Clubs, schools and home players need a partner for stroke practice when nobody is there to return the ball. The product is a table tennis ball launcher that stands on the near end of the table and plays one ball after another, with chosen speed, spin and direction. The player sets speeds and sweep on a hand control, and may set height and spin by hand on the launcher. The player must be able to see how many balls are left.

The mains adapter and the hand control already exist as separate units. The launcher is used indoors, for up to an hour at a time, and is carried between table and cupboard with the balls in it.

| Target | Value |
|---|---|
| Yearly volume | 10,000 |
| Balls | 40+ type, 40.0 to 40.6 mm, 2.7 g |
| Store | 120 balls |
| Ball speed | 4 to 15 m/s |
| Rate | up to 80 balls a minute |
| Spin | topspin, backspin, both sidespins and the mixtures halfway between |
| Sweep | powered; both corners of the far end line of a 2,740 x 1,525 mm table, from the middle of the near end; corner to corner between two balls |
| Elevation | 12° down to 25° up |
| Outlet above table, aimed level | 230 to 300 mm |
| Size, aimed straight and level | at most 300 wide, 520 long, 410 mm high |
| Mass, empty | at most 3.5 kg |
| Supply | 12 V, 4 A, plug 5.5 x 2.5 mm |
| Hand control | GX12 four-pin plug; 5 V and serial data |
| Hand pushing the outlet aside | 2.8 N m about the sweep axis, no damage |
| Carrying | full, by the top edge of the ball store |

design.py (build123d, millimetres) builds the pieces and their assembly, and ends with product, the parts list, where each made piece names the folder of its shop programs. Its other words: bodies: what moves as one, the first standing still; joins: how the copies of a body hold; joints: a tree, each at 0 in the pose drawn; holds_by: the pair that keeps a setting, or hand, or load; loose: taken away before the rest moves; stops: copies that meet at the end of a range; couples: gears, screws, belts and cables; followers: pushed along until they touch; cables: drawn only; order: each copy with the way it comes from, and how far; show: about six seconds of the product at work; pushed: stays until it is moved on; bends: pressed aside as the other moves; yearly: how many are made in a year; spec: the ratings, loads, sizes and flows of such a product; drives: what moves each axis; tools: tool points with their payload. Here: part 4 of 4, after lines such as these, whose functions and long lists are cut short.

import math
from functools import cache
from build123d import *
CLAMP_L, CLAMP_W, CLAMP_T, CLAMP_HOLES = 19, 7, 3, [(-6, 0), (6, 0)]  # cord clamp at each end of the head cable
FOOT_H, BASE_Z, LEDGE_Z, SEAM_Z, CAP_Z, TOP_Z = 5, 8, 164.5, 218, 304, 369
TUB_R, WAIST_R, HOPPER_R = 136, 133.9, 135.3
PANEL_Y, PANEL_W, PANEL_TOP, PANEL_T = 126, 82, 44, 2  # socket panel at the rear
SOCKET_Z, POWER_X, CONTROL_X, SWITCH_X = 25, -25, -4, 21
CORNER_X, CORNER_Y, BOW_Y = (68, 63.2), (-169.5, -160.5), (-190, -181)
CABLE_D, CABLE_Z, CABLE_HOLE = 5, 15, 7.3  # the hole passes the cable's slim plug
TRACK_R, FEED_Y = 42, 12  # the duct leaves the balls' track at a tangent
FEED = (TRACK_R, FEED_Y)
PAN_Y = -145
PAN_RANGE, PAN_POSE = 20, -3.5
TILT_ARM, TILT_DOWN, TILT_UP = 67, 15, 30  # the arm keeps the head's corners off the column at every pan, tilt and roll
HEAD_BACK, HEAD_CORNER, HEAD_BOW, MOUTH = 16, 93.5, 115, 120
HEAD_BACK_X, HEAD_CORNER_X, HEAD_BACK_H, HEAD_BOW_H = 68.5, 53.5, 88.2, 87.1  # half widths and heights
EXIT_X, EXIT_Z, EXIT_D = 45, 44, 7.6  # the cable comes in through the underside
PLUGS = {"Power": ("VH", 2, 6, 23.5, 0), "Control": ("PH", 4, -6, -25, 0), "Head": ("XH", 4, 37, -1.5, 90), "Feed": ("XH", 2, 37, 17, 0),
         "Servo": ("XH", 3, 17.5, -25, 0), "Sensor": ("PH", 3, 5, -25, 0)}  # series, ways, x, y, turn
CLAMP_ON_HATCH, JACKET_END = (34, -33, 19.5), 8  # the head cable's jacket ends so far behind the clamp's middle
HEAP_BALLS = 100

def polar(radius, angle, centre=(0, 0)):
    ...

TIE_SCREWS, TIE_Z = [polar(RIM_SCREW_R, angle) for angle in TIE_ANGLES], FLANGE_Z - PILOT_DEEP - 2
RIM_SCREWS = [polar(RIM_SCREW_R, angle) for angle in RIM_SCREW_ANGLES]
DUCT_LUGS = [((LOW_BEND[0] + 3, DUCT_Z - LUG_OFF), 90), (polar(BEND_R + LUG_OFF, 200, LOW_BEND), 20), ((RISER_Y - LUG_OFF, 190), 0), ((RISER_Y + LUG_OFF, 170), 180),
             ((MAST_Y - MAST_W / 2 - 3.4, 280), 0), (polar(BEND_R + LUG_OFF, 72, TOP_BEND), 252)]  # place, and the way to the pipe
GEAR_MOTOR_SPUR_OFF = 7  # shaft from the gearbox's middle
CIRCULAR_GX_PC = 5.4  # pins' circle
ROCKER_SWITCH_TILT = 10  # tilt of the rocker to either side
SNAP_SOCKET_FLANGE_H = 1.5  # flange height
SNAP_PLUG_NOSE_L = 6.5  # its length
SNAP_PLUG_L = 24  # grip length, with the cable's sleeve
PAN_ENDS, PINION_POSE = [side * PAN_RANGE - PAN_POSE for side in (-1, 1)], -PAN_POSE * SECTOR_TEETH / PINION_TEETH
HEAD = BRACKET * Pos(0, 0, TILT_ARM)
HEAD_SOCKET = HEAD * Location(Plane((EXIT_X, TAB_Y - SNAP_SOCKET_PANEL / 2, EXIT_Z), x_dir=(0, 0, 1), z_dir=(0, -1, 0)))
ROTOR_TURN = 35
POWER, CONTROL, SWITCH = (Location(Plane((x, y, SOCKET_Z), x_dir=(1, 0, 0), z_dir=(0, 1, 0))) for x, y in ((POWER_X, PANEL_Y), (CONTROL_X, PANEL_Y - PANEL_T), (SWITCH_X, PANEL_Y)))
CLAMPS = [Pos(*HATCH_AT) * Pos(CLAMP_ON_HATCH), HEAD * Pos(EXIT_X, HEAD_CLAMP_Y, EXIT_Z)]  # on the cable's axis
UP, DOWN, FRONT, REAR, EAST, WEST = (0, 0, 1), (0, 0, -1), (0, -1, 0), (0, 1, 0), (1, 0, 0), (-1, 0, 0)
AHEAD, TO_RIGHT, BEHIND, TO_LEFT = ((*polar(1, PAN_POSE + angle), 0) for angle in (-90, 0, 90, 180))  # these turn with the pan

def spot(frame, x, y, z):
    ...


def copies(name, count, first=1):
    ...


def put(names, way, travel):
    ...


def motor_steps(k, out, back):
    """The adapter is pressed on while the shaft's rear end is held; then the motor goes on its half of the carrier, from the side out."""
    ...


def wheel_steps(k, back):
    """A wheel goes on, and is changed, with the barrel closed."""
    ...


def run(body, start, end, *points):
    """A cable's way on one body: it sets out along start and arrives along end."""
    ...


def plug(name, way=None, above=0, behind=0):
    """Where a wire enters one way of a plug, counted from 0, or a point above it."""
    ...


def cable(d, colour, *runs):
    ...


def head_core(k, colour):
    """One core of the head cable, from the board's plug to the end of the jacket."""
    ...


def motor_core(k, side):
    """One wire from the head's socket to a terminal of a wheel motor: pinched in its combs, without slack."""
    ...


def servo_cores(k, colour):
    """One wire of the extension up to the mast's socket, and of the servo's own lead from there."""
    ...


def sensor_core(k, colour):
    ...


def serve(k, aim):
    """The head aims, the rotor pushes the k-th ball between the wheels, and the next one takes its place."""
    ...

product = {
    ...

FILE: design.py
    # 12 V, 4 A from the adapter at the power socket, through the switch and the board's 3 A resettable fuse F1. The switch cuts all drives.
    #   Wheel motors, 0.8 A each in play, ramped up one after the other: H-bridges U4 and U5 limit them to 1.5 A. Four cores of the head cable, 3 A plugs at both its ends.
    #   Feed motor, 0.75 A at most: H-bridge U3 limits it to 1 A. Two wires.
    #   Each bridge reports its winding's own current to U2, also while it chops: a wheel reads 1.8 V at 0.8 A and 3.2 V blocked, the feed 2.5 V at 0.75 A and 3.2 V jammed.
    #   A motor counts as blocked after half a second over 2.8 V, or over 70% of what it would take standing at the duty that is set.
    #   At a blocked wheel U2 stops wheels and feed; a blocked rotor it backs off, three times at most.
    # 5 V, 3 A from the board's step-down converter U1: controller U2, and:
    #   Hand control, 50 mA: control socket, behind the 0.2 A resettable fuse F2. Each serial line has a 1k resistor and a clamping diode.
    #   Pan servo, 2 A at most: pulse from U2, flat extension lead to the mast's socket. U2 reads its shunt R7, ends the pulses at a stall, and learns the centre once, between the hard stops.
    #   Ball sensor, 15 mA: flat lead to an input of U2. The duct's pawl lets the queue move one way only, so each ball that passes the sensor times and counts a shot.
    #   None in four turns of the rotor means an empty hopper, and U2 stops.
    # The 100 nF capacitor across each motor's terminals is left out, and so is U2's firmware
    "cables": [
        cable(1.8, "red", run("frame", FRONT, REAR, spot(POWER, 0, 0, -17), (POWER_X + 4, 98, 22), (CONTROL_X, 94, 19), (SWITCH_X - 4, 98, 22), spot(SWITCH, 0, 0, -18))),
        cable(1.8, "red", run("frame", FRONT, DOWN, spot(SWITCH, 7, 0, -18), (SWITCH_X, 90, 22), (-20, 86, 26), (-40, 76, 60), plug("Power", 1, 7), plug("Power", 1))),
        cable(1.8, "black", run("frame", FRONT, DOWN, spot(POWER, 0, -4, -17), (POWER_X - 6, 98, 38), (-50, 76, 64), plug("Power", 0, 7), plug("Power", 0))),
        *[cable(1.1, colour, run("frame", FRONT, DOWN, (x, PANEL_Y - 12, z), (x - 2, 104, z + 3), (x - 16, 84, z + 22), (x - 56, 44, z + 44), plug("Control", k, 26, 12), plug("Control", k, 6), plug("Control", k)))
          for k, colour in enumerate(("red", "yellow", "green", "black")) for x, z in [polar(CIRCULAR_GX_PC / 2, 135 + 90 * k, (CONTROL_X, SOCKET_Z))]],
        *[cable(1.4, colour, run("frame", UP, EAST, plug("Feed", k), plug("Feed", k, 7), (-15, 49 + 2 * k, 48), (0, 52 + 2 * k, 50), (14, 28 + 8 * k, 26), (30, y, 18), (FEED[0] + GEAR_MOTOR_SPUR_OFF, y, 18)))
          for k, (colour, y) in enumerate((("black", FEED_Y - 11), ("red", FEED_Y + 11)))],
        *[core for k, colour in enumerate(("orange", "red", "brown")) for core in servo_cores(k, colour)],
        *[sensor_core(k, colour) for k, colour in enumerate(("yellow", "red", "black"))],
        *[head_core(k, colour) for k, colour in enumerate(("red", "black", "red", "black"))],
        cable(CABLE_D, "black",  # clamped at both ends; the loop in the lower column pays out when the head is rolled or the hatch is lowered
              run("frame", FRONT, FRONT, *[spot(CLAMPS[0], 0, y, 0) for y in (JACKET_END, -CLAMP_W)], (-19.5, -66, 20), (-24, -104, 26), (-42, -130, 66), (-36, -146, 148), (6, -149, 178), (44, -146, 136),
                  (36, -128, 52), (10, -140, 22), (0, -172, CABLE_Z), (0, BOW_Y[0], CABLE_Z)),
              run("frame", (0.1, -0.5, 0.85), (0.4, -0.4, 0.8), (2, -208, 32), (9, -224, 61), (18, -234, 81), (27, -243, 98)),
              run("head", (0.15, -0.15, 1), UP, spot(HEAD, EXIT_X - 1.5, -134, EXIT_Z - 3), spot(HEAD, EXIT_X, -HEAD_BACK_H - 2, EXIT_Z), spot(HEAD_SOCKET, 0, 0, SNAP_SOCKET_FLANGE_H + SNAP_PLUG_L))),
        *[motor_core(k, side) for k in (0, 1) for side in (-1, 1)],
    ],
    "order": [
        {"put": ["Base plate-1"]},
        put(copies("Foot", 5), DOWN, 10),
        put(["Power socket-1", "Power socket contacts-1"], REAR, 30),
        put("Power socket nut-1", FRONT, 25),
        put(["Control socket-1", "Control socket insert-1", "Control socket pins-1"], FRONT, 25),
        put("Control socket nut-1", REAR, 20),
        put(["Power switch-1", "Power switch rocker-1"], REAR, 30),
        {"group": "duct", "steps": [  # the leads of servo socket and sensor are pressed into its combs
            {"put": ["Right duct-1"]}, put("Servo socket-1", WEST, 15), put("Left duct-1", WEST, 30), put(copies("Duct screw", len(DUCT_LUGS)), WEST, 30),
            put("Duct pawl-1", WEST, 25), put("Pawl screw-1", WEST, 15), put("Ball sensor-1", EAST, 15), put("Sensor screw-1", EAST, 15)]},
        put("@duct", UP, 70),
        put(copies("Base screw", 4), DOWN, 15),
        {"group": "lower column", "steps": [{"put": ["Lower column-1"]}, put("Lower pan bush-1", UP, 15), put("Badge-1", FRONT, 10)]},
        put("@lower column", UP, 325),  # the head cable's slim plug is first passed out through its hole; the other end lies through the arch
        put(copies("Base screw", 4, 5), DOWN, 15),
        put("Tub-1", UP, 300),
        {"group": "feeder", "steps": [
            {"put": ["Funnel-1"]}, put(["Feed motor-1", "Feed motor shaft-1"], DOWN, 40), put(copies("Feed motor screw", 3), UP, 140),
            put("Rotor coupling-1", UP, 140), put("Rotor set screw-1", (*polar(1, 180 + ROTOR_TURN), 0), 70),
            put("Lower guide-1", UP, 140), put(copies("Guide screw", 2), UP, 140),
            put("Feed rotor-1", UP, 140), put("Rotor screw-1", UP, 120), put("Upper guide-1", UP, 120), put(copies("Guide screw", 2, 3), UP, 100),
            put(copies("Stirring spring", 3), UP, 100), put(copies("Spring screw", 3), UP, 100)]},
        put("@feeder", UP, 290),
        put(copies("Pillar screw", 3), DOWN, 80),
        put(copies("Funnel screw", len(TIE_SCREWS)), UP, 20),
        {"group": "hatch", "steps": [
            {"put": ["Board hatch-1"]}, {"group": "board", "steps": [{"put": ["Main board-1"]}, put([f"{name} header-1" for name in PLUGS], UP, 10)]},
            put("@board", UP, 20), put(copies("Board screw", 4), UP, 20), put([f"{name} plug-1" for name in PLUGS], UP, 15),
            put("Cord clamp-1", UP, 20), put(copies("Clamp screw", 2), UP, 20)]},
        put("@hatch", DOWN, 40),
        put(copies("Hatch screw", 4), DOWN, 15),
        put("Middle column-1", UP, 105),
        put(copies("Column screw", 4), UP, 100),
        {"group": "bracket", "steps": [{"put": ["Pan bracket-1"]}, put("Tilt insert-1", TO_RIGHT, 15), put("Tilt insert-2", TO_LEFT, 15), put("Friction washer-1", TO_RIGHT, 15)]},
        put("@bracket", UP, 110),
        {"group": "pan frame", "steps": [{"put": ["Pan frame-1"]}, put("Upper pan bush-1", DOWN, 15)]},
        put("@pan frame", UP, 30),
        put(copies("Frame screw", 4), UP, 35),
        put("Pan sector-1", UP, 25),
        put("Sector screw-1", UP, 20),
        {"group": "servo", "steps": [{"put": ["Pan servo-1", "Pan servo output-1"]}, put("Pan pinion-1", DOWN, 10), put("Pinion screw-1", DOWN, 12)]},
        put("@servo", UP, 30),
        put(copies("Servo screw", 2), UP, 40),
        put("Servo lead plug-1", UP, 20),
        put("Top cap-1", UP, 70),
        put(copies("Cap screw", 2), REAR, 20),
        {"group": "head", "steps": [
            {"put": ["Neck-1"]},
            {"group": "head back", "steps": [{"put": ["Head back-1"]}, put(["Detent-1", "Detent ball-1"], AHEAD, 25), put("Roll ring-1", BEHIND, 15),
                                             put("Front roll ring-1", AHEAD, 15), put("Stop dog-1", AHEAD, 15)]},
            put("@head back", AHEAD, 40), put("Wave washer-1", AHEAD, 20), put("Roll collar-1", AHEAD, 20), put("Collar screw-1", TO_RIGHT, 10), put("Collar screw-2", TO_LEFT, 10),
            {"group": "barrel", "steps": [
                {"group": "upper half", "steps": motor_steps(1, TO_RIGHT, TO_LEFT)}, {"put": ["@upper half"]},
                {"group": "lower half", "steps": motor_steps(2, TO_LEFT, TO_RIGHT)}, put("@lower half", TO_LEFT, 30),
                put("Barrel screw-1", TO_RIGHT, 30), put("Barrel screw-2", TO_LEFT, 30), put("Retaining leaf-1", TO_RIGHT, 20), put("Leaf screw-1", TO_RIGHT, 15)]},
            put("@barrel", AHEAD, 60), put(copies("Carrier screw", 4), AHEAD, 80), *wheel_steps(1, TO_LEFT), *wheel_steps(2, TO_RIGHT),
            {"group": "socket", "steps": [{"put": ["Head socket-1"]}, put("Head socket nut-1", UP, 15)]}, put("@socket", AHEAD, 45),  # the head is wired and tried before it is closed
            {"put": ["Head cable plug-1"], "path": [(0, 0, -SNAP_PLUG_NOSE_L - 0.5), tuple(45 * v for v in AHEAD)]},  # the cable is drawn out of the column; the shell's slot later slides over it
            put("Cord clamp-2", AHEAD, 45), put(copies("Clamp screw", 2, 3), AHEAD, 45),
            {"group": "shell", "steps": [{"put": ["Head shell-1"]}, put("Outlet ring-1", AHEAD, 10)]},
            put("@shell", AHEAD, 110), put(copies("Shell screw", 4), BEHIND, 85)]},
        put("@head", AHEAD, 40),
        {"group": "pivot", "steps": [{"put": ["Tilt screw-1"]}, put("Tilt sleeve-1", TO_RIGHT, 15)]},
        put("@pivot", TO_LEFT, 15),
        {"group": "knob", "steps": [{"put": ["Tilt knob-1"]}, put("Lock plate-1", TO_LEFT, 15)]},
        put("@knob", TO_RIGHT, 15),
        put("Hopper-1", UP, 165),
        put(copies("Hopper screw", len(RIM_SCREWS)), UP, 20),
        *[put(name, UP, 250) for name in copies("Ball", HEAP_BALLS)],
        put("Served ball-1", AHEAD, 90),
    ],
    "show": [
        {"move": {"switch": 2 * ROCKER_SWITCH_TILT, "tilt": 12}, "seconds": 0.8},
        *serve(1, {"pan": PAN_ENDS[0], "tilt": -10}),
        *serve(2, {"pan": PAN_ENDS[1], "tilt": TILT_UP}),
        *serve(3, {"pan": -PAN_POSE, "tilt": 12, "roll": 90})[:-1],
    ],
    "spec": {
        "grams": 3000,
        "volts": 12, "watts": 48, "size": [2 * TUB_R, TUB_R - PAN_Y + TILT_ARM + MOUTH, TOP_Z],
        "loads": [{"joint": "pan", "newton_metres": 2.8}],  # a hand on the head: above this the servo is driven backward
    },
}
